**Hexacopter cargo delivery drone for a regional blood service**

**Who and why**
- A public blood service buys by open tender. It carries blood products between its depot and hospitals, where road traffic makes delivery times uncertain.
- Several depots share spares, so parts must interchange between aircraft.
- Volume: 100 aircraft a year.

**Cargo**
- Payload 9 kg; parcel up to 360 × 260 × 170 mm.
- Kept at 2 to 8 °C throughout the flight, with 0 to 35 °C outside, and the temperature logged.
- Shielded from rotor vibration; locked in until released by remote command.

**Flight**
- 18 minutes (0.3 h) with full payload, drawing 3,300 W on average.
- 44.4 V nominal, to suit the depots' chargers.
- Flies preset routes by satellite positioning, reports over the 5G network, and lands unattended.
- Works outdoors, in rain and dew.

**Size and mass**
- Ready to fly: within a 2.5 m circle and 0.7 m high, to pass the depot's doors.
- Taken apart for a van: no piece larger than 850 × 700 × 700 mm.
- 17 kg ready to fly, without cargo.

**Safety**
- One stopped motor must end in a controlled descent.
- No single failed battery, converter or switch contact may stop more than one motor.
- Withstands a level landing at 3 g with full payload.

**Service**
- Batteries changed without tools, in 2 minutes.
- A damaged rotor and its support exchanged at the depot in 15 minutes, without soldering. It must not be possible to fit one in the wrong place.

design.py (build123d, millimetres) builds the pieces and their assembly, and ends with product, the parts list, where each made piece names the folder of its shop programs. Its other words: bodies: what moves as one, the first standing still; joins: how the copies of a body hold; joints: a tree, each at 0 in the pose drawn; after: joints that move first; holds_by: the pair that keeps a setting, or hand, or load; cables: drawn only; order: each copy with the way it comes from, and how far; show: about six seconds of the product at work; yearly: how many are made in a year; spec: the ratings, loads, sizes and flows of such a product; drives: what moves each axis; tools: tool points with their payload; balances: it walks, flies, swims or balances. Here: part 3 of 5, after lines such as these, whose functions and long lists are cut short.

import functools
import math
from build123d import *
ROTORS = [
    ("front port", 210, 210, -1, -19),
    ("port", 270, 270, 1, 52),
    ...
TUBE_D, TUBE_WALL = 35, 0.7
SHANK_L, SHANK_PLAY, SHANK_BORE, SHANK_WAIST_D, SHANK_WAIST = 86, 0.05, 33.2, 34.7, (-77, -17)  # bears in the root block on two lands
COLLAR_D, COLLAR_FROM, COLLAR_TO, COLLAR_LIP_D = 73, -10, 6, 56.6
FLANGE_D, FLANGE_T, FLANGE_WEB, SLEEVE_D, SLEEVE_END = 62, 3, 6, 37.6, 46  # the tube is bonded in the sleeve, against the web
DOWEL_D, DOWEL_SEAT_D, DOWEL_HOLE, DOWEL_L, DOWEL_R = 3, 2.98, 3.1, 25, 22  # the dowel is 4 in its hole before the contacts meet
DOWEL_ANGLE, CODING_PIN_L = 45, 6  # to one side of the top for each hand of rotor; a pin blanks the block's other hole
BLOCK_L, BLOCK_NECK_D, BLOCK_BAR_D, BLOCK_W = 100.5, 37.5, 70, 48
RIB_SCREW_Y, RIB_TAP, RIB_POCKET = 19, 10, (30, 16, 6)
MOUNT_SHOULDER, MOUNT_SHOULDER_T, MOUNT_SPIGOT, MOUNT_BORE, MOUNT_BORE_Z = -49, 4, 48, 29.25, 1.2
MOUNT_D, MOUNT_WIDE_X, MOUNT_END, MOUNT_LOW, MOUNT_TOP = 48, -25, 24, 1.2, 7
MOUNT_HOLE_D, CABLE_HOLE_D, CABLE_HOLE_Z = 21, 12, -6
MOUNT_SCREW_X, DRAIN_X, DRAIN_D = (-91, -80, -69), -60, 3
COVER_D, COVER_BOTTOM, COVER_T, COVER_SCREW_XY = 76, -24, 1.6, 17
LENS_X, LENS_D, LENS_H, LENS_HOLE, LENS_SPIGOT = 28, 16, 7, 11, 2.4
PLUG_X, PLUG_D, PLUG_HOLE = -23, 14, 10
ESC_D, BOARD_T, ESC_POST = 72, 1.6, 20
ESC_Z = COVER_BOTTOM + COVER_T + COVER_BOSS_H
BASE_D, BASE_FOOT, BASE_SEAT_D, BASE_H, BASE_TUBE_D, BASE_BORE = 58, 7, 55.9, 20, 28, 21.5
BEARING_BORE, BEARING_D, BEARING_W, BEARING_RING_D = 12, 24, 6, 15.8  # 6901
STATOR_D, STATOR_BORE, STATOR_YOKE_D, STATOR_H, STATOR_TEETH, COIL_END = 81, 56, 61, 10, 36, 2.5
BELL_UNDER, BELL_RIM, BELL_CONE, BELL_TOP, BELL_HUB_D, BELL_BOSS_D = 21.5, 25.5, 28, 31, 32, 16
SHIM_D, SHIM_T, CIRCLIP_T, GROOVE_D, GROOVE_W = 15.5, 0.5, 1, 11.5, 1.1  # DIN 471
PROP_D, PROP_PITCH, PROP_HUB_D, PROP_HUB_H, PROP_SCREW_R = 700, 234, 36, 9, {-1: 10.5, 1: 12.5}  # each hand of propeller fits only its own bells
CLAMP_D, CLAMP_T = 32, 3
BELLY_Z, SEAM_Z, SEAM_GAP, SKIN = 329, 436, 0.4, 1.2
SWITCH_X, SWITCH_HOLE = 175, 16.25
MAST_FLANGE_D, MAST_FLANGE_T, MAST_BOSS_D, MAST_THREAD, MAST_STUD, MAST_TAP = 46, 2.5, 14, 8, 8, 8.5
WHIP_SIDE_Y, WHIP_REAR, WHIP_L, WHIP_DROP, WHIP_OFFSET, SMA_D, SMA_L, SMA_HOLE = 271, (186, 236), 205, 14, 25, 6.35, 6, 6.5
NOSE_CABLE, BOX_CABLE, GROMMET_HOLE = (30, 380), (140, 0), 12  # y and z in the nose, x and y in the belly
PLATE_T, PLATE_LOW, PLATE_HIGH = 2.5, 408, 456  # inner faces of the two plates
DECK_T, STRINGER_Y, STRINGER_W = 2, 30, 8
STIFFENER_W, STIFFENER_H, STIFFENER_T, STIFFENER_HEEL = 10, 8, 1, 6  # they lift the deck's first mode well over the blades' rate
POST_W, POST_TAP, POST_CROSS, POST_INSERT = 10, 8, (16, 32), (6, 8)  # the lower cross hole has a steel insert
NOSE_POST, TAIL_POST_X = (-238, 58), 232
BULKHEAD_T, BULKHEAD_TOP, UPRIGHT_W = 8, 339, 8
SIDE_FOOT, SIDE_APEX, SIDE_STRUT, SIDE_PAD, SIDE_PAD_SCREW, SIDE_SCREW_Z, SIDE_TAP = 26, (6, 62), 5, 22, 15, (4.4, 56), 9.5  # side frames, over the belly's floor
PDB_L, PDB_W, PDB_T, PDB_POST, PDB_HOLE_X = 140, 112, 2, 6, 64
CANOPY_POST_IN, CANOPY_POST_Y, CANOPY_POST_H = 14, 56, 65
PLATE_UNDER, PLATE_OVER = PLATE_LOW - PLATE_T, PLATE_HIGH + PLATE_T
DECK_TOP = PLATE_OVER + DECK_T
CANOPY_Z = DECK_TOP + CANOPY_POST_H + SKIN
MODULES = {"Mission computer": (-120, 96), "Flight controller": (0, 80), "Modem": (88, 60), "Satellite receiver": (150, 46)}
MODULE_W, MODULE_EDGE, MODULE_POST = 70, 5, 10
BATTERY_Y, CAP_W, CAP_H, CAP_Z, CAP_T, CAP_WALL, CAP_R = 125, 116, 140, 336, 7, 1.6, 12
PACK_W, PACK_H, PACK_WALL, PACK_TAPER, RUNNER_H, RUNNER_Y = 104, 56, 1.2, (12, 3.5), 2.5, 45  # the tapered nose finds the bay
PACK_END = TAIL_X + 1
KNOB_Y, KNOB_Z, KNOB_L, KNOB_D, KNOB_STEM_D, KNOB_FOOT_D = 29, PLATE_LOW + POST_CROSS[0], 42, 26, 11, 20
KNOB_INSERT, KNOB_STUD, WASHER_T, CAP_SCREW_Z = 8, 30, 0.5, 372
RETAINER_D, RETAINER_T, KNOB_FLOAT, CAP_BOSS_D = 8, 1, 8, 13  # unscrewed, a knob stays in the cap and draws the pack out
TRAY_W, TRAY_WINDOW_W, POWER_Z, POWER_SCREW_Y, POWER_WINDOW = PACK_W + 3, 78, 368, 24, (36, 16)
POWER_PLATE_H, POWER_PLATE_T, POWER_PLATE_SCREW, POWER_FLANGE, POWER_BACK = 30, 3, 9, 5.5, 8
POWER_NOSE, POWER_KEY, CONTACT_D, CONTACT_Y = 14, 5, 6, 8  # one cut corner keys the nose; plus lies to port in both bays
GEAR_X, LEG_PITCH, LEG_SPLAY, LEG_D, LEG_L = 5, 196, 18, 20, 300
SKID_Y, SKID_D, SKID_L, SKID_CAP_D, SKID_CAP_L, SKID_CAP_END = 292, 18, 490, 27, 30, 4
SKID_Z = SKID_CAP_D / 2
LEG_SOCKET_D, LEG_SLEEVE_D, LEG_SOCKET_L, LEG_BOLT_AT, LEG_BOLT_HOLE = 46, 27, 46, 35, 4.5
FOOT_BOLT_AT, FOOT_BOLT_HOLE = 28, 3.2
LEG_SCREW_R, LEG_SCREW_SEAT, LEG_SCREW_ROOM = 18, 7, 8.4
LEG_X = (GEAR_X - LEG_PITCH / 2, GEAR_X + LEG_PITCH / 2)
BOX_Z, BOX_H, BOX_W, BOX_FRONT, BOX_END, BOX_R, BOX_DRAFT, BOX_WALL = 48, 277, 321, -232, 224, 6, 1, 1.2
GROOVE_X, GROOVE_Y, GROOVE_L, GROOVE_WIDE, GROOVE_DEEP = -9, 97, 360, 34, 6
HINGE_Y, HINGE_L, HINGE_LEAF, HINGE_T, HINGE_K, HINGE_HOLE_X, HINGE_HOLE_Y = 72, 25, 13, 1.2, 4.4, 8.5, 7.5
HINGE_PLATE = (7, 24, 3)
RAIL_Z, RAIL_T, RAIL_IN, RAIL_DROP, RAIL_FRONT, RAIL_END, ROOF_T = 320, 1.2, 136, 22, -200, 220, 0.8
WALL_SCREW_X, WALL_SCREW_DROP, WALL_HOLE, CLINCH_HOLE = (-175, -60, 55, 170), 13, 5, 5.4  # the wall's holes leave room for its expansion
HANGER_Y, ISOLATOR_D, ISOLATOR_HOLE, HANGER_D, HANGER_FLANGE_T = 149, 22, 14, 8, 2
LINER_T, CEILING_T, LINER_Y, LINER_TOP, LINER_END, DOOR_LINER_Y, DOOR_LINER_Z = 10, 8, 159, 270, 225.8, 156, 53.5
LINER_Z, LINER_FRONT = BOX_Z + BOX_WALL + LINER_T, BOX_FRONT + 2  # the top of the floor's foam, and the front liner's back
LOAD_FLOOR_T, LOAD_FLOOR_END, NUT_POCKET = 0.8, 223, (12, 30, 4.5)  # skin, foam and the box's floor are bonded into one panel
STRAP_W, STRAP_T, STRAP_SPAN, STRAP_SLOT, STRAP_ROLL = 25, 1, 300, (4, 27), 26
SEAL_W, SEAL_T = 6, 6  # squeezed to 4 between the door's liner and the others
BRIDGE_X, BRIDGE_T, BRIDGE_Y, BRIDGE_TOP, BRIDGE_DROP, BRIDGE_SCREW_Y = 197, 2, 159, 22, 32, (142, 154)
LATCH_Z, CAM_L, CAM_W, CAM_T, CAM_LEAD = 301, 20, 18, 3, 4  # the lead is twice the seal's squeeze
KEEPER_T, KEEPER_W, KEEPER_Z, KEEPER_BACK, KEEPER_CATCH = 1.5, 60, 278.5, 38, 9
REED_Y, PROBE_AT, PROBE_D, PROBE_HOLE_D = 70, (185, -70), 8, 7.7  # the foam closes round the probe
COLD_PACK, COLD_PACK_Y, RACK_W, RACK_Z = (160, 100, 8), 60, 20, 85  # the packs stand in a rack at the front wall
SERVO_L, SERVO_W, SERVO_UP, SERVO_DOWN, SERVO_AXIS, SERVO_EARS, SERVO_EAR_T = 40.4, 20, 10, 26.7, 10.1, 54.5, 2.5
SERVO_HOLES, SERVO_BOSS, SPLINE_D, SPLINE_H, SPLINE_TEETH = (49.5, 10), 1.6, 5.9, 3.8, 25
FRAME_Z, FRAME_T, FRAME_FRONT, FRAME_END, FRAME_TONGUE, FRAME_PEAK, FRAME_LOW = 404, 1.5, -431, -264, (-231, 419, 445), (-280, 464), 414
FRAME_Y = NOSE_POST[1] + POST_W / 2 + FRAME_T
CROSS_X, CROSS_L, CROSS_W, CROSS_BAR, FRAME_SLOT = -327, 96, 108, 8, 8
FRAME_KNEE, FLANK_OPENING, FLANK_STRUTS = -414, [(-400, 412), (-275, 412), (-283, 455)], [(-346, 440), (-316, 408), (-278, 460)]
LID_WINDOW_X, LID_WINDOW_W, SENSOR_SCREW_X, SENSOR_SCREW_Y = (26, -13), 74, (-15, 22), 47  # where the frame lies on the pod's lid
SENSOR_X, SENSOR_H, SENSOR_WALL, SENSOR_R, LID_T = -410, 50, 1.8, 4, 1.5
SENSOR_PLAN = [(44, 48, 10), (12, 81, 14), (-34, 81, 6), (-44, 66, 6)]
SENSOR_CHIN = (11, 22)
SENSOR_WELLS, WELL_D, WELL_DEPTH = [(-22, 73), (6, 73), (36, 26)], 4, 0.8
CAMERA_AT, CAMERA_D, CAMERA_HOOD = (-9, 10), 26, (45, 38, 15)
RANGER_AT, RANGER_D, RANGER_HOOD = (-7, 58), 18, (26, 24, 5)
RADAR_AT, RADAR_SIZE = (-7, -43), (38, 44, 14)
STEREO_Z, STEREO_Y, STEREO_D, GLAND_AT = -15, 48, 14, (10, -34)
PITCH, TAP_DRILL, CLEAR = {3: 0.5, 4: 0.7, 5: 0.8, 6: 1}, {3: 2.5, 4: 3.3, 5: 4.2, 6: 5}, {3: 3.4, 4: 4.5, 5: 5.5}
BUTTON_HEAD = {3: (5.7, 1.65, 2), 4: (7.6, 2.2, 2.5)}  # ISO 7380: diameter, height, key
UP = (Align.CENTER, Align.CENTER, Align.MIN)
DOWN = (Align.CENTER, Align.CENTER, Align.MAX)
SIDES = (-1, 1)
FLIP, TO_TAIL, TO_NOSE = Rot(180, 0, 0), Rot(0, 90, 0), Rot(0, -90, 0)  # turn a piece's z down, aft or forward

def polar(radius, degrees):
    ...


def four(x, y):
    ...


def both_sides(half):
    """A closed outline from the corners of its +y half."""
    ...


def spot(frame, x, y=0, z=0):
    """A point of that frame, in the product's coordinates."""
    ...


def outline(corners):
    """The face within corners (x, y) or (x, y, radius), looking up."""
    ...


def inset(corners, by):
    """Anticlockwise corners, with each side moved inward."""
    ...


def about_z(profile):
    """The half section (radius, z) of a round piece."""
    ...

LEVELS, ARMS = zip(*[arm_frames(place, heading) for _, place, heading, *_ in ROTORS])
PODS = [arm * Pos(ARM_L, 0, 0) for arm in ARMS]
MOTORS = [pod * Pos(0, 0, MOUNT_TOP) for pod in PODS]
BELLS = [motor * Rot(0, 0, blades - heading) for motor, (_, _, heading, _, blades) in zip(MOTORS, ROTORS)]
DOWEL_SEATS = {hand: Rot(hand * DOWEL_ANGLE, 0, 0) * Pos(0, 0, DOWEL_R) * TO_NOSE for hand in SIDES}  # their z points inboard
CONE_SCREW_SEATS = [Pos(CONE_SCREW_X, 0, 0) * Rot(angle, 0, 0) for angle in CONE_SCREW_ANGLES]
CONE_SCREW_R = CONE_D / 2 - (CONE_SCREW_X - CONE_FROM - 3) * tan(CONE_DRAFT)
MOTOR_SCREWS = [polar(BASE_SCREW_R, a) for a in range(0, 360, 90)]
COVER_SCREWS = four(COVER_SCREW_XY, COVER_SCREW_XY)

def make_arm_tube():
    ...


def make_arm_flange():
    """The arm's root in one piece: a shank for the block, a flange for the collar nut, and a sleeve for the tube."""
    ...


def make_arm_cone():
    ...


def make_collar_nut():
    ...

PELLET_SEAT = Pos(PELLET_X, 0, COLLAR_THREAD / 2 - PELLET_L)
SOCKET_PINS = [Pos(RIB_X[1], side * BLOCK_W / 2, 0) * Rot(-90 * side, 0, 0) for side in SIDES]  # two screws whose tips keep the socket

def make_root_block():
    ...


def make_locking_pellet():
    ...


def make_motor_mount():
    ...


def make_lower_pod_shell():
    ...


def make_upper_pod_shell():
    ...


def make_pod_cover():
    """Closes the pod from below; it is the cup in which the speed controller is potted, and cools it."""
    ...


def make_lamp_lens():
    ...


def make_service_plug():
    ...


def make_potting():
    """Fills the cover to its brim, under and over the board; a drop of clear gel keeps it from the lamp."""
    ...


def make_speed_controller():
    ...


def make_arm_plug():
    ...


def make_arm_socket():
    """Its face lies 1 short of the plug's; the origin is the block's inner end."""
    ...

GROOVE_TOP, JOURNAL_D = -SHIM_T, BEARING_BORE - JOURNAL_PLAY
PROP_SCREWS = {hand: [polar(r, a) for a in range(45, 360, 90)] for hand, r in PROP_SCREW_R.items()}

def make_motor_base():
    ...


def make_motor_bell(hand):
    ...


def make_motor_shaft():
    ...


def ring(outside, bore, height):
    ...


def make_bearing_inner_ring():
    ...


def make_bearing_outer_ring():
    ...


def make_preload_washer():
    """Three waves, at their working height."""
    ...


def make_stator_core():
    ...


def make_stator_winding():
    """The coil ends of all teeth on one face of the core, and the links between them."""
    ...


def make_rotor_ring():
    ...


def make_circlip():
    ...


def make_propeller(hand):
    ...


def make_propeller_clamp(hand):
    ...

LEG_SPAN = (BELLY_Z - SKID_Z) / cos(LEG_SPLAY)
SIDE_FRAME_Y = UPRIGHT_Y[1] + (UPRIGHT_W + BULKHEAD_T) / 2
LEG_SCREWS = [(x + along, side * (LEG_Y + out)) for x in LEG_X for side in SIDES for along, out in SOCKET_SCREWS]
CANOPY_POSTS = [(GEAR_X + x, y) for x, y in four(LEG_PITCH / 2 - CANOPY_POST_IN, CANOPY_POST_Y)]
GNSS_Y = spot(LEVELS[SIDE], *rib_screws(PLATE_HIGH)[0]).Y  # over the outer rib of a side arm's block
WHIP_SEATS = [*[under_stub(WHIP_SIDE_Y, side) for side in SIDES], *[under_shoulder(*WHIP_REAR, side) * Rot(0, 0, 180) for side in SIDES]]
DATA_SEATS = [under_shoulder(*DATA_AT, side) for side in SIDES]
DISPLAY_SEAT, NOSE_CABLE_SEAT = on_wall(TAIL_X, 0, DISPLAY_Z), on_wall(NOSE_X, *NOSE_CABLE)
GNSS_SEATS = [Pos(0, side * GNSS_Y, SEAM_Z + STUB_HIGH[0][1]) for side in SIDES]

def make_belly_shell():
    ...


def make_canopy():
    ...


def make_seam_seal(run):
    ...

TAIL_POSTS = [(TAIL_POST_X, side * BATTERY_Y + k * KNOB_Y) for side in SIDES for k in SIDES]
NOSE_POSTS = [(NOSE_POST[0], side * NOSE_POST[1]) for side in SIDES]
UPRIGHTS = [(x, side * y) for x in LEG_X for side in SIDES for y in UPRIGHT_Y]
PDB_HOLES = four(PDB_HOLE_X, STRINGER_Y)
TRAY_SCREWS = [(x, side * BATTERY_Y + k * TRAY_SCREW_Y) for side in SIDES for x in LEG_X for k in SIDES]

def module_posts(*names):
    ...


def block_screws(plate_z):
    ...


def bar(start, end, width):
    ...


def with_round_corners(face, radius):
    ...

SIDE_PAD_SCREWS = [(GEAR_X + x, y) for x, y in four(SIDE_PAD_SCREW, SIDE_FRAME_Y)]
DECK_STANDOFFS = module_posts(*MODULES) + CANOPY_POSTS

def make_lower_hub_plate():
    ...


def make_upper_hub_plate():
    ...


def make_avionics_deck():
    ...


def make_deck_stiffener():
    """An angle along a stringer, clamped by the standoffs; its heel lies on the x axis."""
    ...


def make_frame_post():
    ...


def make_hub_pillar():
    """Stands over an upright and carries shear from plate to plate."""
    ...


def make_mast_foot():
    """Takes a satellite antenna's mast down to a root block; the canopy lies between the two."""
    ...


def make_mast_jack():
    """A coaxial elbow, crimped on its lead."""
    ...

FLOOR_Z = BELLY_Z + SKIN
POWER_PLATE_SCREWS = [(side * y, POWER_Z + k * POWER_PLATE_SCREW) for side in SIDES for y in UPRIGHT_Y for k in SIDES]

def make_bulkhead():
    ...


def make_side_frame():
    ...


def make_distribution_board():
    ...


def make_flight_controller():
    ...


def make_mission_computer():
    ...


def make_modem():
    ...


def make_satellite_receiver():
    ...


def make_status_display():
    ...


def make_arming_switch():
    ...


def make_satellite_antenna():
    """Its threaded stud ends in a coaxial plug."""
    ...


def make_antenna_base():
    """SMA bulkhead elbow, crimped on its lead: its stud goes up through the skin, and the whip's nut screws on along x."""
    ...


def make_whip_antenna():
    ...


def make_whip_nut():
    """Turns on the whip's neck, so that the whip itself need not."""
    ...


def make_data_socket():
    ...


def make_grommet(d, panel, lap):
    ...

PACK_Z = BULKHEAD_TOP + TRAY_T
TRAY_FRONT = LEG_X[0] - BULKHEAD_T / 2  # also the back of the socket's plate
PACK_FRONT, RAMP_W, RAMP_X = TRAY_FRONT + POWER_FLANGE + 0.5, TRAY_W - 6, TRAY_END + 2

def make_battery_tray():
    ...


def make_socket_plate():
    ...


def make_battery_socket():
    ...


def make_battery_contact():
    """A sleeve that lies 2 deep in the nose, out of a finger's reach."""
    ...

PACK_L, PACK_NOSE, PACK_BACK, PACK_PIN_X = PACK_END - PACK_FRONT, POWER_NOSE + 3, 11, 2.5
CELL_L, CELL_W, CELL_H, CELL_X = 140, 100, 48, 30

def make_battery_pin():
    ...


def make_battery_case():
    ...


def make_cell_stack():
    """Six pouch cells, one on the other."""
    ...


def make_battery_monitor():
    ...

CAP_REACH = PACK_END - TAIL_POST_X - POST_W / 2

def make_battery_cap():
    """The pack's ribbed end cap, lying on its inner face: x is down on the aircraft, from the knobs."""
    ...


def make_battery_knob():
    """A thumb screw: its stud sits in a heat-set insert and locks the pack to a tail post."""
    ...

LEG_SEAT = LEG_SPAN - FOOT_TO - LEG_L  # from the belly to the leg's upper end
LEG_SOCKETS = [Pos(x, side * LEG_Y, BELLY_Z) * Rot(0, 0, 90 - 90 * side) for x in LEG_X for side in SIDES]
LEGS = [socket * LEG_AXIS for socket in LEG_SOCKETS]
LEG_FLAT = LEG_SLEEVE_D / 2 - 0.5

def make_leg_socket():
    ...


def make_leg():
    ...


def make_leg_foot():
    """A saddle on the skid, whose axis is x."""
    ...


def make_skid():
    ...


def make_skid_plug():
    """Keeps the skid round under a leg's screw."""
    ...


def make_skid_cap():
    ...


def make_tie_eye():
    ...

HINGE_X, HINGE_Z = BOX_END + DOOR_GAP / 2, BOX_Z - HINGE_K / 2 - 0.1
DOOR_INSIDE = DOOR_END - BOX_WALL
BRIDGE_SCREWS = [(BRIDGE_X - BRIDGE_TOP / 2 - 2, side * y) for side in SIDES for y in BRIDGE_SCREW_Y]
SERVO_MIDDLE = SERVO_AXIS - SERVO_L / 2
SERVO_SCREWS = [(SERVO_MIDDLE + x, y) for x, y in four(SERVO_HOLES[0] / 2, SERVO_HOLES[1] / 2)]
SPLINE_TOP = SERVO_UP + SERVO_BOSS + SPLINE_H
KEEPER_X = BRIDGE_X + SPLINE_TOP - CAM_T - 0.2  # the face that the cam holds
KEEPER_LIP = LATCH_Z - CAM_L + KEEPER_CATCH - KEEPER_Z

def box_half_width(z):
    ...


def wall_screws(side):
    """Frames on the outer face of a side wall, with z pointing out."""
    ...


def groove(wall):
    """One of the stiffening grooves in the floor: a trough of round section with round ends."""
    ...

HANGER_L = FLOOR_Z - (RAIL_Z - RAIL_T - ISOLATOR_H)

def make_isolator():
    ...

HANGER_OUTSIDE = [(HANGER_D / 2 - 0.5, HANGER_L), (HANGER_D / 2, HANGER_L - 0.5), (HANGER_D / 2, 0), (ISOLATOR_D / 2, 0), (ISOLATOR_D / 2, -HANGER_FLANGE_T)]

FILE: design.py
def make_hanger_bush():
    with BuildPart() as bush:
        revolve(about_z([*HANGER_OUTSIDE, (CLEAR[4] / 2, -HANGER_FLANGE_T), (CLEAR[4] / 2, HANGER_L)]), Axis.Z)
    return bush.part


BRIDGE_Z = RAIL_Z - RAIL_T
SERVO_WINDOW = (SERVO_L + 0.6, SERVO_W + 0.6)


def make_latch_bridge():
    """An angle across the mouth of the box; its heel is the origin."""
    t = BRIDGE_T
    with BuildPart() as bridge:
        extrude(Plane.XZ * outline([(-BRIDGE_TOP, 0), (-BRIDGE_TOP, -t), (-t, -t, t), (-t, -BRIDGE_DROP), (0, -BRIDGE_DROP), (0, 0, 2 * t)]), BRIDGE_Y, both=True)
        with Locations(*[(x - BRIDGE_X, y) for x, y in BRIDGE_SCREWS]):
            Hole(CLEAR[3] / 2, 2 * t)
        with BuildSketch(Plane.YZ):
            with Locations((0, LATCH_Z - BRIDGE_Z)):
                with Locations((SERVO_MIDDLE, 0)):
                    Rectangle(*SERVO_WINDOW)
                with Locations(*SERVO_SCREWS):
                    Circle(CLEAR[3] / 2)
        extrude(amount=-t, mode=Mode.SUBTRACT)
    return bridge.part


def make_servo_case():
    with BuildPart() as case:
        with Locations((SERVO_MIDDLE, 0, -SERVO_DOWN)):
            Box(SERVO_L, SERVO_W, SERVO_UP + SERVO_DOWN, align=UP)
        fillet(case.edges().filter_by(Axis.Z), 1)
        with BuildSketch():
            with Locations((SERVO_MIDDLE, 0)):
                RectangleRounded(SERVO_EARS, SERVO_W, 1.6)
            with Locations(*SERVO_SCREWS):
                Circle(CLEAR[3] / 2, mode=Mode.SUBTRACT)
        extrude(amount=SERVO_EAR_T)
        with Locations((0, 0, SERVO_UP + SERVO_BOSS)):
            Cylinder(6.5, SERVO_BOSS, align=DOWN)
            Hole(SPLINE_D / 2 + 0.2, 2)
    return case.part


def make_servo_output():
    with BuildPart() as output:
        with Locations((0, 0, SPLINE_TOP)):
            Cylinder(SPLINE_D / 2, SPLINE_H + 2, align=DOWN)
            with PolarLocations(SPLINE_D / 2, SPLINE_TEETH):
                Box(0.1 * SPLINE_D, 1.3 * SPLINE_D / SPLINE_TEETH, SPLINE_H - 0.4, align=DOWN, mode=Mode.SUBTRACT)
            Hole(3 / 2, SPLINE_H + 1.5)
    return output.part


CAM_HEAD = 3.5  # the web that the horn screw clamps
CAM_BORE, CAM_ROOT_D, CAM_TOOTH = 5.4, 6, 4.8  # for the 25-tooth servo spline; a tooth's width in degrees
CAM_SPLINE = [polar(d / 2, 360 / SPLINE_TEETH * n + k * CAM_TOOTH / 2) for n in range(SPLINE_TEETH) for k, d in ((-1, CAM_ROOT_D), (0, CAM_BORE), (1, CAM_ROOT_D))]


def latch_cam_plan():
    with BuildSketch() as plan:
        with Locations((0, CAM_W / 2 - CAM_L / 2 - CAM_W / 4)):
            SlotOverall(CAM_L + CAM_W / 2, CAM_W, rotation=90)
    return plan.face()


def make_latch_cam():
    with BuildPart() as cam:
        extrude(latch_cam_plan(), CAM_T + CAM_HEAD)
        chamfer(cam.faces().sort_by(Axis.Z)[0].edges(), CAM_LEAD)  # draws the keeper in
        extrude(outline(CAM_SPLINE), CAM_T, mode=Mode.SUBTRACT)
        Hole(CLEAR[3] / 2)
    return cam.part


KEEPER_L = DOOR_INSIDE - KEEPER_X + KEEPER_T


def make_keeper():
    """A hook bonded to the door; the origin is the foot of its back."""
    t = KEEPER_T
    section = [(0, KEEPER_BACK), (-t, KEEPER_BACK), (-t, t, t), (t - KEEPER_L, t, t), (t - KEEPER_L, KEEPER_LIP), (-KEEPER_L, KEEPER_LIP), (-KEEPER_L, 0, 2 * t), (0, 0, 2 * t)]
    with BuildPart() as keeper:
        extrude(Plane.XZ * outline(section), KEEPER_W / 2, both=True)
    return keeper.part


def hinge_leaf(side, knuckles):
    """A leaf of the butt hinge, with the pin along y through the origin."""
    top, pitch = BOX_Z - HINGE_Z, HINGE_L / 3
    with BuildPart() as leaf:
        with BuildSketch(Plane.XY.offset(top)):
            with Locations((side * (HINGE_LEAF + HINGE_K / 2 + 0.3) / 2, 0)):
                RectangleRounded(HINGE_LEAF - HINGE_K / 2 - 0.3, HINGE_L, 1)
            with Locations(*[(side * HINGE_K / 2, k * pitch) for k in knuckles]):
                Rectangle(HINGE_K - 0.6, pitch - 0.2)
            with Locations(*[(side * HINGE_HOLE_X, k * HINGE_HOLE_Y) for k in SIDES]):
                Circle(CLEAR[3] / 2, mode=Mode.SUBTRACT)
        extrude(amount=-HINGE_T)
        with Locations(*[Pos(0, k * pitch, 0) * Rot(90, 0, 0) for k in knuckles]):
            Cylinder(HINGE_K / 2, pitch - 0.2)
    return leaf.part


def make_hinge_fixed_leaf():
    with BuildPart() as leaf:
        add(hinge_leaf(-1, SIDES))
        Cylinder(1, HINGE_L - 1, rotation=(90, 0, 0))
    return leaf.part


def make_hinge_moving_leaf():
    with BuildPart() as leaf:
        add(hinge_leaf(1, (0,)))
        Cylinder(1.03, HINGE_L, rotation=(90, 0, 0), mode=Mode.SUBTRACT)
    return leaf.part


def make_hinge_plate():
    with BuildPart() as plate:
        Box(*HINGE_PLATE, align=UP)
        with GridLocations(0, 2 * HINGE_HOLE_Y, 1, 2):
            Hole(3 / 2)
    return plate.part


LINER_L, LINER_H = LINER_END - LINER_FRONT, LINER_TOP - CEILING_T - LINER_Z
LINER_MIDDLE, BAY_FRONT, BAY_Y, LOAD_Z = (LINER_END + LINER_FRONT) / 2, LINER_FRONT + LINER_T, LINER_Y - LINER_T, LINER_Z + LOAD_FLOOR_T
CEILING_Y = box_half_width(LINER_TOP - CEILING_T) - BOX_WALL
CEILING_FRONT = BOX_FRONT + BOX_W / 2 - CEILING_Y  # against the leaning front wall
CEILING_MIDDLE = (LINER_END + CEILING_FRONT) / 2
PROBE_HOLE = (PROBE_AT[0] - CEILING_MIDDLE, PROBE_AT[1])
# size, corner radius and thickness of each die-cut panel
LINERS = {"ceiling": ((LINER_END - CEILING_FRONT, 2 * CEILING_Y), BOX_R - 1, CEILING_T), "side": ((LINER_L, LINER_H), 1, LINER_T), "front": ((2 * BAY_Y, LINER_H), 1, LINER_T),
          "door": ((2 * DOOR_LINER_Y, LINER_TOP - DOOR_LINER_Z), BOX_R - 1, LINER_T)}
NUT_POCKETS = [(HINGE_X - HINGE_HOLE_X, side * HINGE_Y) for side in SIDES]


def make_liner(which):
    size, corner, thick = LINERS[which]
    with BuildPart() as liner:
        with BuildSketch():
            RectangleRounded(*size, corner)
            if which == "ceiling":
                with Locations(PROBE_HOLE):
                    Circle(PROBE_HOLE_D / 2, mode=Mode.SUBTRACT)
        extrude(amount=thick)
    return liner.part


def floor_liner_plan():
    return outline(both_sides([(LINER_END, BOX_W / 2 - BOX_R, 1), (BOX_FRONT + BOX_R, BOX_W / 2 - BOX_R, 1)]))


def make_floor_liner():
    """The core of the floor: it lies on the box's floor and on both grooves."""
    with BuildPart() as liner:
        extrude(floor_liner_plan(), LINER_T)
        with Locations(*[(GROOVE_X, side * GROOVE_Y, -BOX_WALL) for side in SIDES]):
            add(groove(BOX_WALL), mode=Mode.SUBTRACT)
        with BuildSketch():
            with Locations(*NUT_POCKETS):
                RectangleRounded(*NUT_POCKET[:2], 3.5)
        extrude(amount=NUT_POCKET[2], mode=Mode.SUBTRACT)
    return liner.part


def load_floor_plan():
    with BuildSketch() as plan:
        add(outline(both_sides([(LOAD_FLOOR_END, BAY_Y - 0.3, 2), (BAY_FRONT + 0.3, BAY_Y - 0.3, 2)])))
        with GridLocations(STRAP_SPAN, 0, 2, 1):
            SlotOverall(*STRAP_SLOT[::-1], rotation=90, mode=Mode.SUBTRACT)
    return plan.face()


def make_load_floor():
    with BuildPart() as floor:
        extrude(load_floor_plan(), LOAD_FLOOR_T)
    return floor.part


def make_cargo_strap():
    """Runs under the load floor from slot to slot, and closes over the parcel; with the box empty, its spare length is rolled up."""
    long, t, roll = STRAP_SPAN - STRAP_SLOT[0], STRAP_T, -(STRAP_SPAN + STRAP_ROLL) / 2
    with BuildPart() as strap:
        with BuildSketch(Plane.XZ):
            with Locations((0, LOAD_FLOOR_T / 2)):
                RectangleRounded(long + 2 * t, LOAD_FLOOR_T + 2 * t, t)
                Rectangle(long, LOAD_FLOOR_T, mode=Mode.SUBTRACT)
            with Locations((roll, LOAD_FLOOR_T)):
                Rectangle(-roll, t, align=(Align.MIN, Align.MIN))
                Circle(STRAP_ROLL / 2, align=(Align.CENTER, Align.MIN))
        extrude(amount=STRAP_W / 2, both=True)
    return strap.part


# the rack's corners, from its back on the front liner; a notch takes each cold pack
RACK = both_sides([(RACK_W, BAY_Y, 1), (0, BAY_Y, 1), *[(x, COLD_PACK_Y + k * (COLD_PACK[1] + 1) / 2, 1) for x, k in ((0, 1), (COLD_PACK[2] + 0.3, 1), (COLD_PACK[2] + 0.3, -1), (0, -1))]])


def make_cold_pack_rack():
    """Also keeps the cargo from touching the packs."""
    with BuildPart() as rack:
        extrude(outline(RACK), LINER_T)
    return rack.part


def make_door_seal():
    (wide, high), corner, _ = LINERS["door"]
    with BuildPart() as seal:
        with BuildSketch():
            RectangleRounded(wide, high, corner)
            Rectangle(wide - 2 * SEAL_W, high - 2 * SEAL_W, mode=Mode.SUBTRACT)
        extrude(amount=SEAL_T)
    return seal.part


def make_cold_pack():
    with BuildPart() as pack:
        with BuildSketch():
            RectangleRounded(*COLD_PACK[:2], 12)
        extrude(amount=COLD_PACK[2])
        fillet(pack.faces().sort_by(Axis.Z)[-1].edges(), 3)
    return pack.part


def make_temperature_probe():
    """Hangs from the latch bridge, through the ceiling."""
    r, through = PROBE_D / 2, LINER_TOP - CEILING_T - BRIDGE_Z + BRIDGE_T
    with BuildPart() as probe:
        revolve(about_z([(0, 0), (2 * r, 0), (2 * r, -2), (r, -2), (r, through), (2, through - 4), (2, through - 12, 1.5), (0, through - 12)]), Axis.Z)
    return probe.part


def make_reed_switch():
    with BuildPart() as switch:
        Box(26, 12, 7, align=(Align.MIN, Align.CENTER, Align.CENTER))
        fillet(switch.edges().filter_by(Axis.X), 1)
    return switch.part


def make_door_magnet():
    with BuildPart() as magnet:
        Cylinder(10 / 2, 5, align=UP)
    return magnet.part


# ---------------------------------------------------------------- sensor pod

SENSOR = Pos(SENSOR_X, 0, FRAME_Z - LID_T)
SENSOR_SCREWS = [(x, side * SENSOR_SCREW_Y) for x in SENSOR_SCREW_X for side in SIDES]
SENSOR_FRONT, SENSOR_BACK, SENSOR_FLOOR = SENSOR_PLAN[-1][0], SENSOR_PLAN[0][0], SENSOR_WALL - SENSOR_H
FRAME_SIDE = [(FRAME_FRONT, FRAME_LOW, 2), (FRAME_KNEE, FRAME_LOW), (*FRAME_PEAK, 5), (FRAME_END, FRAME_TONGUE[2]), (FRAME_TONGUE[0], FRAME_TONGUE[2], 3),
              (FRAME_TONGUE[0], FRAME_TONGUE[1], 3), (FRAME_END, FRAME_TONGUE[1], 3)]  # x and z round a side flange


def frame_windows():
    """The four triangles between the crossed braces, and a window over the sensor pod's lid."""
    corners = [(CROSS_X + x, y) for x, y in four(CROSS_L / 2, CROSS_W / 2)]
    with BuildSketch() as windows:
        with Locations((CROSS_X, 0)):
            Rectangle(CROSS_L, CROSS_W)
        add([bar(corners[0], corners[3], CROSS_BAR), bar(corners[1], corners[2], CROSS_BAR)], mode=Mode.SUBTRACT)
    return [*[with_round_corners(face, 2) for face in windows.faces()], outline(both_sides([(SENSOR_X + x, LID_WINDOW_W / 2, 6) for x in LID_WINDOW_X]))]


def flank_windows():
    """The three triangles between the struts of a side flange, in x and z."""
    with BuildSketch() as windows:
        add(outline(FLANK_OPENING))
        add([bar(*ends, CROSS_BAR - 2) for ends in zip(FLANK_STRUTS, FLANK_STRUTS[1:])], mode=Mode.SUBTRACT)
    return [with_round_corners(face, 2) for face in windows.faces()]

def make_nose_frame():
    """A folded truss; its underside lies at z = 0."""
    t = FRAME_T
    side = [(FRAME_Y, 0, 2 * t), (FRAME_Y, FRAME_PEAK[1] - FRAME_Z), (FRAME_Y - t, FRAME_PEAK[1] - FRAME_Z), (FRAME_Y - t, t, t)]
    with BuildPart() as frame:
        extrude(Plane.YZ.offset(FRAME_FRONT) * outline([*side, *[(-y, *rest) for y, *rest in reversed(side)]]), FRAME_TONGUE[0] - FRAME_FRONT)
        profile = [(x, z - FRAME_Z, *r) for x, z, *r in FRAME_SIDE] + [(FRAME_END, -1), (FRAME_FRONT, -1)]
        extrude(Plane.XZ * outline(profile), 2 * FRAME_Y, both=True, mode=Mode.INTERSECT)
        extrude(frame_windows(), t, mode=Mode.SUBTRACT)
        extrude([Pos(0, 0, -FRAME_Z) * (Plane.XZ * face) for face in flank_windows()], 2 * FRAME_Y, both=True, mode=Mode.SUBTRACT)
        with Locations(*[(SENSOR_X + x, y) for x, y in SENSOR_SCREWS]):
            Hole(CLEAR[3] / 2, 2 * t)
        with Locations(*[Pos(NOSE_POST[0], 0, PLATE_LOW + z - FRAME_Z) * Rot(90, 0, 0) for z in POST_CROSS]):
            Hole(CLEAR[4] / 2)
    return frame.part


def sensor_body(wall):
    with BuildPart() as body:
        extrude(outline(inset(both_sides(SENSOR_PLAN), wall)), wall - SENSOR_H)
        fillet(body.faces().sort_by(Axis.Z)[0].edges(), SENSOR_R - wall)
        chin = Plane((SENSOR_FRONT + SENSOR_CHIN[0], 0, -SENSOR_H), z_dir=(SENSOR_CHIN[1], 0, SENSOR_CHIN[0]))
        split(bisect_by=chin.offset(wall))
    return body.part


def make_sensor_case():
    with BuildPart() as case:
        add(sensor_body(0))
        add(sensor_body(SENSOR_WALL), mode=Mode.SUBTRACT)
        for at, d, (root, tip, high) in ((CAMERA_AT, CAMERA_D, CAMERA_HOOD), (RANGER_AT, RANGER_D, RANGER_HOOD)):
            with Locations((*at, -SENSOR_H)):
                Cone(tip / 2, root / 2, high, align=DOWN)
                Cone(tip / 2 - SENSOR_WALL, d / 2 + 1, high, align=DOWN, mode=Mode.SUBTRACT)
                Cylinder(d / 2 + 0.2, 4 * SENSOR_WALL, mode=Mode.SUBTRACT)
        with Locations((*RADAR_AT, -SENSOR_H)):
            Box(RADAR_SIZE[0] - 5.6, RADAR_SIZE[1] - 5.6, 4 * SENSOR_WALL, mode=Mode.SUBTRACT)
        with Locations(*[(x, side * y, -SENSOR_H) for x, y in SENSOR_WELLS for side in SIDES]):
            Hole(WELL_D / 2, WELL_DEPTH)
        # lugs for the lid's screws, each tied to the side wall
        with BuildSketch():
            for x, y in SENSOR_SCREWS:
                with Locations((x, y)):
                    Circle(4.5)
                    Rectangle(2 * SENSOR_WALL, SENSOR_PLAN[1][1], align=(Align.CENTER, Align.MIN if y > 0 else Align.MAX))
            add(outline(inset(both_sides(SENSOR_PLAN), SENSOR_WALL / 2)), mode=Mode.INTERSECT)
        extrude(amount=-7)
        with Locations(*SENSOR_SCREWS):
            Hole(4 / 2, 8)
        with Locations(*[Pos(SENSOR_FRONT, k * STEREO_Y, STEREO_Z) * Rot(0, 90, 0) for k in SIDES]):
            Cylinder(STEREO_D / 2 + 0.2, 4 * SENSOR_WALL, mode=Mode.SUBTRACT)
        with Locations(Pos(SENSOR_BACK, *GLAND_AT) * Rot(0, 90, 0)):
            Cylinder(12.2 / 2, 4 * SENSOR_WALL, mode=Mode.SUBTRACT)
    return case.part


def sensor_lid_plan():
    with BuildSketch() as plan:
        add(outline(both_sides(SENSOR_PLAN)))
        with Locations(*SENSOR_SCREWS):
            Circle(CLEAR[3] / 2, mode=Mode.SUBTRACT)
    return plan.face()


def make_sensor_lid():
    with BuildPart() as lid:
        extrude(sensor_lid_plan(), LID_T)
    return lid.part


def optic(body, d, reach):
    """A sensor that stands on z = 0 and looks down through a barrel with a domed glass."""
    with BuildPart() as unit:
        Box(*body, align=UP)
        revolve(about_z([(0, 0), (d / 2, 0), (d / 2, -reach), (d / 2 - 2, -reach), (d / 2 - 2, 1.5 - reach), (d / 4, -reach), (0, -0.4 - reach)]), Axis.Z)
    return unit.part


def make_landing_camera():
    return optic((32, 32, 20), CAMERA_D, CAMERA_HOOD[2] - 2)


def make_range_finder():
    return optic((20, 22, 22), RANGER_D, RANGER_HOOD[2])


def make_radar_altimeter():
    with BuildPart() as radar:
        Box(*RADAR_SIZE, align=UP)
        Box(RADAR_SIZE[0] - 6, RADAR_SIZE[1] - 6, SENSOR_WALL + 0.6, align=DOWN)
    return radar.part


def make_stereo_camera():
    with BuildPart() as camera:
        Box(STEREO_D + 2, 2 * STEREO_Y + STEREO_D + 4, 9, align=UP)
        with GridLocations(0, 2 * STEREO_Y, 1, 2):
            Cylinder(STEREO_D / 2, SENSOR_WALL + 0.5, align=DOWN)
    return camera.part


def make_cable_gland():
    with BuildPart() as gland:
        revolve(about_z([(3, -8), (6, -8), (6, 5.5), (8.4, 5.5), (8.4, 16), (6, 22), (3, 22)]), Axis.Z)
        with BuildSketch():
            RegularPolygon(15 / 2, 6, major_radius=False)
            Circle(3, mode=Mode.SUBTRACT)
        extrude(amount=3.5)
    return gland.part


# ---------------------------------------------------------------- standard parts

def make_button_screw(size, length):
    head, high, key = BUTTON_HEAD[size]
    with BuildPart() as screw:
        revolve(about_z([(0, -length), (size / 2, -length), (size / 2, 0), (head / 2, 0), (head / 2, 0.25 * high), (0.38 * head, 0.7 * high), (0.24 * head, high), (0, high)]), Axis.Z)
        with BuildSketch(Plane.XY.offset(high)):
            RegularPolygon(key / 2, 6, major_radius=False)
        extrude(amount=-0.65 * high, mode=Mode.SUBTRACT)
    return screw.part


def make_cap_screw(size, length):
    """ISO 4762."""
    head, key = {3: (5.5, 2.5), 4: (7, 3)}[size]
    with BuildPart() as screw:
        Cylinder(head / 2, size, align=UP)
        Cylinder(size / 2, length, align=DOWN)
        with BuildSketch(Plane.XY.offset(size)):
            RegularPolygon(key / 2, 6, major_radius=False)
        extrude(amount=-0.55 * size, mode=Mode.SUBTRACT)
    return screw.part


def make_stud():
    """Threaded rod M4."""
    with BuildPart() as stud:
        Cylinder(4 / 2, KNOB_STUD, align=DOWN)
    return stud.part


def make_nut(size, flats, height):
    with BuildPart() as nut:
        with BuildSketch():
            RegularPolygon(flats / 2, 6, major_radius=False)
            Circle(size / 2, mode=Mode.SUBTRACT)
        extrude(amount=height)
    return nut.part


def make_lock_nut(size):
    """ISO 10511."""
    flats, height = {3: (5.5, 3.9), 4: (7, 5)}[size]
    with BuildPart() as nut:
        add(make_nut(size, flats, 0.8 * size))
        add(ring(flats - 0.4, size, height))
    return nut.part


def make_insert(size, length, outside=None):
    with BuildPart() as insert:
        Cylinder((outside or size + 1) / 2, length, align=DOWN)
        Hole(size / 2)
    return insert.part


def make_clinch_nut():
    """M4, for a 5.4 hole."""
    with BuildPart() as nut:
        revolve(about_z([(2, 2), (7.9 / 2, 2), (7.9 / 2, 0), (CLINCH_HOLE / 2, 0), (CLINCH_HOLE / 2, -0.9), (2, -0.9)]), Axis.Z)
    return nut.part


def make_dowel(length):
    with BuildPart() as dowel:
        Cylinder(DOWEL_D / 2, length, align=UP)
        chamfer(dowel.edges().filter_by(GeomType.CIRCLE), 0.3)
    return dowel.part


STUD_L, STANDOFF_DEPTH = 6, {PDB_POST: 4.5, MODULE_POST: 6, ESC_POST: 8, CANOPY_POST_H: 8}


def make_standoff(height, damper=False):
    """M3, male below and female above; a damper is a silicone cylinder with the same ends."""
    with BuildPart() as post:
        with BuildSketch():
            if damper:
                Circle(9 / 2)
            else:
                RegularPolygon(5.5 / 2, 6, major_radius=False, rotation=30)
        extrude(amount=height)
        revolve(about_z([(0, 0), (1.2, 0), (1.2, -0.75), (1.5, -0.75), (1.5, 0.3 - STUD_L), (1.2, -STUD_L), (0, -STUD_L)]), Axis.Z)
        with Locations((0, 0, height)):
            Hole(3 / 2, STANDOFF_DEPTH[height])
    return post.part


# ---------------------------------------------------------------- places

HANDS = {hand: [k for k, rotor in enumerate(ROTORS) if rotor[3] == hand] for hand in SIDES}
LENSES = [pod * Pos(LENS_X, 0, COVER_BOTTOM) * FLIP for pod in PODS]
PROPELLERS = [bell * Pos(0, 0, BELL_TOP) for bell in BELLS]
BEARINGS = (0, BASE_H - BEARING_W)
CONE_SCREWS = [arm * seat * Pos(0, 0, CONE_SCREW_R) for arm in ARMS for seat in CONE_SCREW_SEATS]
SOCKET_SCREW_SEATS = [arm * seat for arm in ARMS for seat in SOCKET_PINS]
POSTS = TAIL_POSTS + NOSE_POSTS
POST_FRAMES = [Pos(x, y, PLATE_LOW) * Rot(0, 0, 0 if x > 0 else math.copysign(90, y)) for x, y in POSTS]  # x points to the screws
PDB_Z = PLATE_LOW + PDB_POST
STIFFENER_TOP = DECK_TOP + STIFFENER_T
MODULE_Z = STIFFENER_TOP + MODULE_POST
MAST_FEET = [Pos(0, side * GNSS_Y, PLATE_OVER) * Rot(0, 0, 90 - 90 * side) for side in SIDES]
SEAM = Pos(0, 0, SEAM_Z + SEAM_GAP / 2)
SEAM_SEALS = {"Tail": 144, "Quarter": 48, "Rear": 278, "Front": 320, "Cheek": 73, "Nose": 120}  # each run, and its cut length
WALL_SCREWS = [seat for side in SIDES for seat in wall_screws(side)]
FOOT_BOLTS = [axis * Pos(0, 0, FOOT_BOLT_AT - LEG_SPAN) for axis in LEGS]
MAST_SCREWS = four(RIB_SCREW_Y, GNSS_Y)
UPPER_BLOCK_SCREWS = [place for place in block_screws(PLATE_HIGH) if min(math.dist(place, screw) for screw in MAST_SCREWS) > 1]
FIXED_MODULES = [name for name in MODULES if name != "Flight controller"]
BAYS = [Pos(0, side * BATTERY_Y, 0) for side in SIDES]
CAPS = [bay * Pos(PACK_END, 0, KNOB_Z) * TO_TAIL for bay in BAYS]
KNOBS = [place * Pos(0, k * KNOB_Y, CAP_T + WASHER_T) for place in CAPS for k in SIDES]
WHIPS = [Pos(spot(seat, WHIP_OFFSET, 0, -WHIP_DROP)) * Rot(0, 0, 180 * (n // 2)) for n, seat in enumerate(WHIP_SEATS)]
HINGES = [Pos(HINGE_X, side * HINGE_Y, HINGE_Z) for side in SIDES]
DOOR_PLATE_Z = BOX_Z + BOX_WALL + 0.25  # on the door's draft
GLAND = SENSOR * Pos(SENSOR_BACK, *GLAND_AT) * TO_TAIL
LINER_CENTRE_Z = LINER_Z + LINER_H / 2
DOOR_LINER = Pos(DOOR_INSIDE, 0, (DOOR_LINER_Z + LINER_TOP) / 2) * TO_NOSE * Rot(0, 0, 90)

if __name__ == "__main__":
    m3x4, m3x6, m3x8, m3x10, m3x12, m3x25 = (make_button_screw(3, length) for length in (4, 6, 8, 10, 12, 25))
    m4x6, m4x10, m4x12, m4x16, m4x30, m4x35 = (make_button_screw(4, length) for length in (6, 10, 12, 16, 30, 35))
    root_block, arm_socket, arm_tube, arm_plug, arm_flange = make_root_block(), make_arm_socket(), make_arm_tube(), make_arm_plug(), make_arm_flange()
    dowel, coding_pin, preload_washer = make_dowel(DOWEL_L), make_dowel(CODING_PIN_L), make_preload_washer()
    collar_nut, arm_cone, motor_mount, lower_pod, upper_pod = make_collar_nut(), make_arm_cone(), make_motor_mount(), make_lower_pod_shell(), make_upper_pod_shell()
    pod_cover, lens, service_plug, potting, controller = make_pod_cover(), make_lamp_lens(), make_service_plug(), make_potting(), make_speed_controller()
    motor_base, outer_ring, inner_ring, core, winding = make_motor_base(), make_bearing_outer_ring(), make_bearing_inner_ring(), make_stator_core(), make_stator_winding()
    motor_shaft, rotor_ring, circlip = make_motor_shaft(), make_rotor_ring(), make_circlip()
    esc_post, shim, clamp_screw = make_standoff(ESC_POST), ring(SHIM_D, BEARING_BORE, SHIM_T), make_cap_screw(3, 20)
    clockwise, anticlockwise = make_propeller(-1), make_propeller(1)
    clockwise_bell, anticlockwise_bell, clockwise_clamp, anticlockwise_clamp = make_motor_bell(-1), make_motor_bell(1), make_propeller_clamp(-1), make_propeller_clamp(1)
    bulkhead, post, tray, socket_plate, battery_socket = make_bulkhead(), make_frame_post(), make_battery_tray(), make_socket_plate(), make_battery_socket()
    side_frame, pillar, pillar_bolt, mast_foot, pellet = make_side_frame(), make_hub_pillar(), make_cap_screw(4, 60), make_mast_foot(), make_locking_pellet()
    stiffener, post_insert, mast_jack = make_deck_stiffener(), make_insert(4, POST_INSERT[1], POST_INSERT[0]), make_mast_jack()
    tail_seal, quarter_seal, rear_seal, front_seal, cheek_seal, nose_seal = (make_seam_seal(run) for run in range(len(SEAM_SEALS)))
    plain_nut, washer, wave_washer, retainer = make_nut(3, 5.5, 2.4), ring(7, 3.2, WASHER_T), ring(9, 4.3, WASHER_T), ring(RETAINER_D, 4, RETAINER_T)
    board_post, module_post, damper, canopy_post = make_standoff(PDB_POST), make_standoff(MODULE_POST), make_standoff(MODULE_POST, True), make_standoff(CANOPY_POST_H)
    battery_case, cells, monitor, cap, knob, stud = make_battery_case(), make_cell_stack(), make_battery_monitor(), make_battery_cap(), make_battery_knob(), make_stud()
    satellite_antenna, antenna_base, whip, whip_nut, data_socket = make_satellite_antenna(), make_antenna_base(), make_whip_antenna(), make_whip_nut(), make_data_socket()
    grommet, mount_grommet = make_grommet(GROMMET_HOLE, SKIN, 2), make_grommet(CABLE_HOLE_D, MOUNT_SHOULDER_T + 1, 1)
    panel_nut, sma_nut, m3_nut, m4_nut, m3_insert, m4_insert = make_nut(8, 13, 4), make_nut(SMA_D, 8, 2), make_lock_nut(3), make_lock_nut(4), make_insert(3, 4), make_insert(4, KNOB_INSERT)
    leg_socket, leg, foot, skid, skid_cap, eye = make_leg_socket(), make_leg(), make_leg_foot(), make_skid(), make_skid_cap(), make_tie_eye()
    isolator, bush, hinge_plate, fixed_leaf, moving_leaf = make_isolator(), make_hanger_bush(), make_hinge_plate(), make_hinge_fixed_leaf(), make_hinge_moving_leaf()
    side_liner, cold_pack, skid_plug, contact, battery_pin, clinch_nut = make_liner("side"), make_cold_pack(), make_skid_plug(), make_battery_contact(), make_battery_pin(), make_clinch_nut()
    assembly = Compound(children=[
        Pos(0, 0, SEAM_Z) * make_belly_shell(),  # Belly shell-1
        Pos(0, 0, SEAM_Z) * make_canopy(),  # Canopy-1
        SEAM * tail_seal,  # Tail seam seal-1
        *[place * quarter_seal for place in (SEAM * FLIP, SEAM)],  # Quarter seam seal
        *[place * rear_seal for place in (SEAM * FLIP, SEAM)],  # Rear seam seal
        *[place * front_seal for place in (SEAM * FLIP, SEAM)],  # Front seam seal
        *[place * cheek_seal for place in (SEAM * FLIP, SEAM)],  # Cheek seam seal
        SEAM * nose_seal,  # Nose seam seal-1
        *[Pos(x, 0, FLOOR_Z) * bulkhead for x in LEG_X],  # Bulkhead
        *[Pos(GEAR_X, side * SIDE_FRAME_Y, FLOOR_Z) * side_frame for side in SIDES],  # Side frame
        *[Pos(x, side * (SIDE_FRAME_Y + BULKHEAD_T / 2), FLOOR_Z + z) * Rot(-90 * side, 0, 0) * m4x16 for side in SIDES for x in LEG_X for z in SIDE_SCREW_Z],  # Side frame screw, thread lock
        Pos(0, 0, PLATE_UNDER) * make_lower_hub_plate(),  # Lower hub plate-1
        Pos(0, 0, PLATE_HIGH) * make_upper_hub_plate(),  # Upper hub plate-1
        *[place * post for place in POST_FRAMES],  # Frame post
        *[place * Pos(POST_W / 2, 0, POST_CROSS[0]) * TO_TAIL * post_insert for place in POST_FRAMES],  # Post insert, thread lock
        *[Pos(x, y, PLATE_UNDER) * FLIP * m3x8 for x, y in POSTS],  # Lower post screw, thread lock
        *[Pos(x, y, PLATE_OVER) * m3x8 for x, y in POSTS],  # Upper post screw, thread lock
        *[Pos(x, y, PLATE_LOW) * m4x10 for x, y in SIDE_PAD_SCREWS],  # Lower plate screw, thread lock
        *[Pos(x, y, PLATE_LOW) * pillar for x, y in UPRIGHTS],  # Hub pillar
        *[Pos(x, y, DECK_TOP if abs(y) < BATTERY_Y else PLATE_OVER) * pillar_bolt for x, y in UPRIGHTS],  # Pillar bolt, thread lock
        Pos(0, 0, PLATE_OVER) * make_avionics_deck(),  # Avionics deck-1
        *[Pos(0, side * STRINGER_Y - STIFFENER_HEEL, DECK_TOP) * stiffener for side in SIDES],  # Deck stiffener
        *[arm * root_block for arm in ARMS],  # Root block
        *[Pos(x, y, PLATE_UNDER) * FLIP * m4x10 for x, y in block_screws(PLATE_LOW)],  # Lower block screw, thread lock
        *[Pos(x, y, PLATE_OVER) * m4x10 for x, y in UPPER_BLOCK_SCREWS],  # Upper block screw, thread lock
        *[arm * PELLET_SEAT * pellet for arm in ARMS],  # Locking pellet
        *[arm * Pos(COLLAR_FROM + CODING_PIN_L, 0, 0) * DOWEL_SEATS[-rotor[3]] * coding_pin for arm, rotor in zip(ARMS, ROTORS)],  # Coding pin
        *[arm * Pos(-BLOCK_L, 0, 0) * arm_socket for arm in ARMS],  # Arm socket
        *[seat * m3x10 for seat in SOCKET_SCREW_SEATS],  # Arm socket screw, thread lock
        *[arm * Pos(-SHANK_L, 0, 0) * arm_plug for arm in ARMS],  # Arm plug
        *[arm * arm_tube for arm in ARMS],  # Arm tube
        *[arm * arm_flange for arm in ARMS],  # Arm flange
        *[arm * Pos(FLANGE_WEB, 0, 0) * DOWEL_SEATS[rotor[3]] * dowel for arm, rotor in zip(ARMS, ROTORS)],  # Arm dowel
        *[arm * collar_nut for arm in ARMS],  # Collar nut
        *[arm * arm_cone for arm in ARMS],  # Arm cone
        *[place * m3x12 for place in CONE_SCREWS],  # Cone screw, thread lock
        *[pod * motor_mount for pod in PODS],  # Motor mount
        *[pod * Pos(x, 0, -TUBE_D / 2) * FLIP * m3x4 for pod in PODS for x in MOUNT_SCREW_X],  # Mount screw, thread lock
        *[pod * Pos(MOUNT_SHOULDER + MOUNT_SHOULDER_T, 0, CABLE_HOLE_Z) * TO_TAIL * mount_grommet for pod in PODS],  # Mount grommet
        *[pod * lower_pod for pod in PODS],  # Lower pod shell
        *[pod * upper_pod for pod in PODS],  # Upper pod shell
        *[pod * pod_cover for pod in PODS],  # Pod cover
        *[pod * Pos(x, y, COVER_BOTTOM) * FLIP * m3x10 for pod in PODS for x, y in COVER_SCREWS],  # Cover screw, thread lock
        *[pod * Pos(x, y, MOUNT_LOW) * FLIP * esc_post for pod in PODS for x, y in COVER_SCREWS],  # Controller standoff, thread lock
        *[pod * Pos(0, 0, ESC_Z) * controller for pod in PODS],  # Speed controller board
        *[pod * potting for pod in PODS],  # Potting
        *[pod * Pos(PLUG_X, 0, COVER_BOTTOM) * FLIP * service_plug for pod in PODS],  # Service plug
        *[place * lens for place in LENSES],  # Lamp lens
        *[motor * motor_base for motor in MOTORS],  # Motor base
        *[pod * Pos(x, y, MOUNT_LOW) * FLIP * m4x12 for pod in PODS for x, y in MOTOR_SCREWS],  # Motor screw, thread lock
        *[motor * Pos(0, 0, z) * outer_ring for motor in MOTORS for z in BEARINGS],  # Bearing outer ring
        *[motor * Pos(0, 0, z) * inner_ring for motor in MOTORS for z in BEARINGS],  # Bearing inner ring
        *[motor * Pos(0, 0, BASE_FOOT) * core for motor in MOTORS],  # Motor stator
        *[motor * Pos(0, 0, z) * winding for motor in MOTORS for z in (BASE_FOOT - COIL_END, BASE_FOOT + STATOR_H)],  # Stator winding
        *[bell * rotor_ring for bell in BELLS],  # Motor rotor
        *[BELLS[k] * clockwise_bell for k in HANDS[-1]],  # Clockwise motor bell
        *[BELLS[k] * anticlockwise_bell for k in HANDS[1]],  # Anticlockwise motor bell
        *[bell * motor_shaft for bell in BELLS],  # Motor shaft
        *[bell * Pos(0, 0, BASE_H) * preload_washer for bell in BELLS],  # Preload washer
        *[bell * Pos(0, 0, -SHIM_T) * shim for bell in BELLS],  # Shaft shim
        *[bell * Pos(0, 0, GROOVE_TOP - GROOVE_W) * circlip for bell in BELLS],  # Shaft circlip
        *[PROPELLERS[k] * clockwise for k in HANDS[-1]],  # Clockwise propeller
        *[PROPELLERS[k] * anticlockwise for k in HANDS[1]],  # Anticlockwise propeller
        *[PROPELLERS[k] * Pos(0, 0, PROP_HUB_H) * clockwise_clamp for k in HANDS[-1]],  # Clockwise hub clamp
        *[PROPELLERS[k] * Pos(0, 0, PROP_HUB_H) * anticlockwise_clamp for k in HANDS[1]],  # Anticlockwise hub clamp
        *[seat * Pos(x, y, PROP_HUB_H + CLAMP_T) * clamp_screw for seat, rotor in zip(PROPELLERS, ROTORS) for x, y in PROP_SCREWS[rotor[3]]],  # Clamp screw, thread lock
        *[Pos(x, y, PLATE_LOW) * board_post for x, y in PDB_HOLES],  # Board standoff
        *[Pos(x, y, PLATE_UNDER) * FLIP * plain_nut for x, y in PDB_HOLES],  # Board standoff nut, thread lock
        *[Pos(x, y, PLATE_OVER) * FLIP * plain_nut for x, y in DECK_STANDOFFS],  # Standoff nut, thread lock
        Pos(0, 0, PDB_Z) * make_distribution_board(),  # Distribution board-1
        *[Pos(x, y, PDB_Z + PDB_T) * m3x6 for x, y in PDB_HOLES],  # Board screw, thread lock
        *[Pos(x, y, STIFFENER_TOP) * module_post for x, y in module_posts(*FIXED_MODULES)],  # Avionics standoff
        *[Pos(x, y, STIFFENER_TOP) * damper for x, y in module_posts("Flight controller")],  # Flight controller damper
        Pos(MODULES["Flight controller"][0], 0, MODULE_Z) * make_flight_controller(),  # Flight controller-1
        Pos(MODULES["Mission computer"][0], 0, MODULE_Z) * make_mission_computer(),  # Mission computer-1
        Pos(MODULES["Modem"][0], 0, MODULE_Z) * make_modem(),  # Modem-1
        Pos(MODULES["Satellite receiver"][0], 0, MODULE_Z) * make_satellite_receiver(),  # Satellite receiver-1
        *[Pos(x, y, MODULE_Z + BOARD_T) * m3x6 for x, y in module_posts(*MODULES)],  # Avionics screw, thread lock
        *[Pos(x, y, DECK_TOP) * canopy_post for x, y in CANOPY_POSTS],  # Canopy standoff
        *[Pos(x, y, CANOPY_Z) * washer for x, y in CANOPY_POSTS],  # Canopy washer
        *[Pos(x, y, CANOPY_Z + WASHER_T) * m3x8 for x, y in CANOPY_POSTS],  # Canopy screw, thread lock
        Pos(SWITCH_X, 0, CANOPY_Z) * make_arming_switch(),  # Arming switch-1
        Pos(SWITCH_X, 0, CANOPY_Z - SKIN) * FLIP * make_nut(16, 19, 2.5),  # Switch nut-1
        *[seat * satellite_antenna for seat in GNSS_SEATS],  # Satellite antenna
        *[place * mast_foot for place in MAST_FEET],  # Mast foot
        *[place * mast_jack for place in MAST_FEET],  # Mast jack
        *[Pos(x, y, PLATE_OVER + MAST_FLANGE_T) * m4x12 for x, y in MAST_SCREWS],  # Mast foot screw, thread lock
        *[seat * antenna_base for seat in WHIP_SEATS],  # Antenna base
        *[seat * Pos(0, 0, SKIN) * sma_nut for seat in WHIP_SEATS],  # Antenna nut
        *[place * whip for place in WHIPS],  # Whip antenna
        *[place * whip_nut for place in WHIPS],  # Whip nut
        *[seat * data_socket for seat in DATA_SEATS],  # Data socket
        *[seat * Pos(0, 0, SKIN) * panel_nut for seat in DATA_SEATS],  # Data socket nut
        DISPLAY_SEAT * make_status_display(),  # Status display-1
        *[seat * grommet for seat in (NOSE_CABLE_SEAT, Pos(*BOX_CABLE, BELLY_Z) * FLIP, Pos(*BOX_CABLE, RAIL_Z + ROOF_T))],  # Grommet
        *[bay * Pos(0, 0, BULKHEAD_TOP) * tray for bay in BAYS],  # Battery tray
        *[Pos(x, y, PACK_Z) * m3x6 for x, y in TRAY_SCREWS],  # Tray screw, thread lock
        *[bay * Pos(TRAY_FRONT, 0, POWER_Z) * socket_plate for bay in BAYS],  # Socket plate
        *[Pos(TRAY_FRONT - POWER_PLATE_T, y, z) * TO_NOSE * m3x8 for y, z in POWER_PLATE_SCREWS],  # Socket plate screw, thread lock
        *[bay * Pos(TRAY_FRONT, 0, POWER_Z) * battery_socket for bay in BAYS],  # Battery socket
        *[bay * Pos(TRAY_FRONT - POWER_BACK, k * CONTACT_Y, POWER_Z) * TO_TAIL * contact for bay in BAYS for k in SIDES],  # Battery contact
        *[bay * Pos(TRAY_FRONT - POWER_PLATE_T, k * POWER_SCREW_Y, POWER_Z) * TO_NOSE * m3x8 for bay in BAYS for k in SIDES],  # Battery socket screw, thread lock
        *[bay * Pos(PACK_FRONT, 0, PACK_Z) * battery_case for bay in BAYS],  # Battery case
        *[bay * Pos(PACK_FRONT + PACK_PIN_X, k * CONTACT_Y, POWER_Z) * TO_TAIL * battery_pin for bay in BAYS for k in SIDES],  # Battery pin
        *[bay * Pos(PACK_FRONT + CELL_X + n * (CELL_L + 2), 0, PACK_Z + RUNNER_H + PACK_WALL) * cells for bay in BAYS for n in range(2)],  # Battery cells
        *[bay * Pos(PACK_FRONT + PACK_NOSE + 5, 0, PACK_Z + RUNNER_H + PACK_WALL) * monitor for bay in BAYS],  # Battery monitor
        *[place * cap for place in CAPS],  # Battery cap
        *[seat * knob for seat in KNOBS],  # Battery knob
        *[seat * FLIP * m4_insert for seat in KNOBS],  # Knob insert
        *[seat * Pos(0, 0, KNOB_INSERT) * stud for seat in KNOBS],  # Knob stud, thread lock
        *[seat * FLIP * wave_washer for seat in KNOBS],  # Knob wave washer
        *[seat * Pos(0, 0, -CAP_T - CAP_REACH) * retainer for seat in KNOBS],  # Knob retainer, thread lock
        *[place * Pos(KNOB_Z - CAP_SCREW_Z, k * KNOB_Y, CAP_T) * m4x16 for place in CAPS for k in SIDES],  # Battery cap screw, thread lock
        *[place * leg_socket for place in LEG_SOCKETS],  # Leg socket
        *[Pos(x, y, BELLY_Z - LEG_SCREW_SEAT) * FLIP * m4x16 for x, y in LEG_SCREWS],  # Leg socket screw, thread lock
        *[axis * Pos(0, 0, -LEG_SEAT - LEG_L) * leg for axis in LEGS],  # Leg

        *[axis * Pos(0, LEG_FLAT, -LEG_BOLT_AT) * Rot(-90, 0, 0) * m4x35 for axis in LEGS],  # Leg bolt
        *[axis * Pos(0, -LEG_FLAT, -LEG_BOLT_AT) * Rot(90, 0, 0) * m4_nut for axis in LEGS],  # Leg nut
        *[axis * Pos(0, 0, -LEG_SPAN) * foot for axis in LEGS],  # Skid saddle
        *[place * Pos(0, -LEG_D / 2, 0) * Rot(90, 0, 0) * m3x25 for place in FOOT_BOLTS],  # Saddle bolt
        *[place * Pos(0, LEG_D / 2, 0) * Rot(-90, 0, 0) * m3_nut for place in FOOT_BOLTS],  # Saddle nut
        *[axis * Pos(0, 0, -LEG_SPAN - SKID_D / 2) * FLIP * m4x30 for axis in LEGS],  # Skid screw, thread lock
        *[Pos(GEAR_X, side * SKID_Y, SKID_Z) * Rot(side * LEG_SPLAY, 0, 0) * skid for side in SIDES],  # Skid
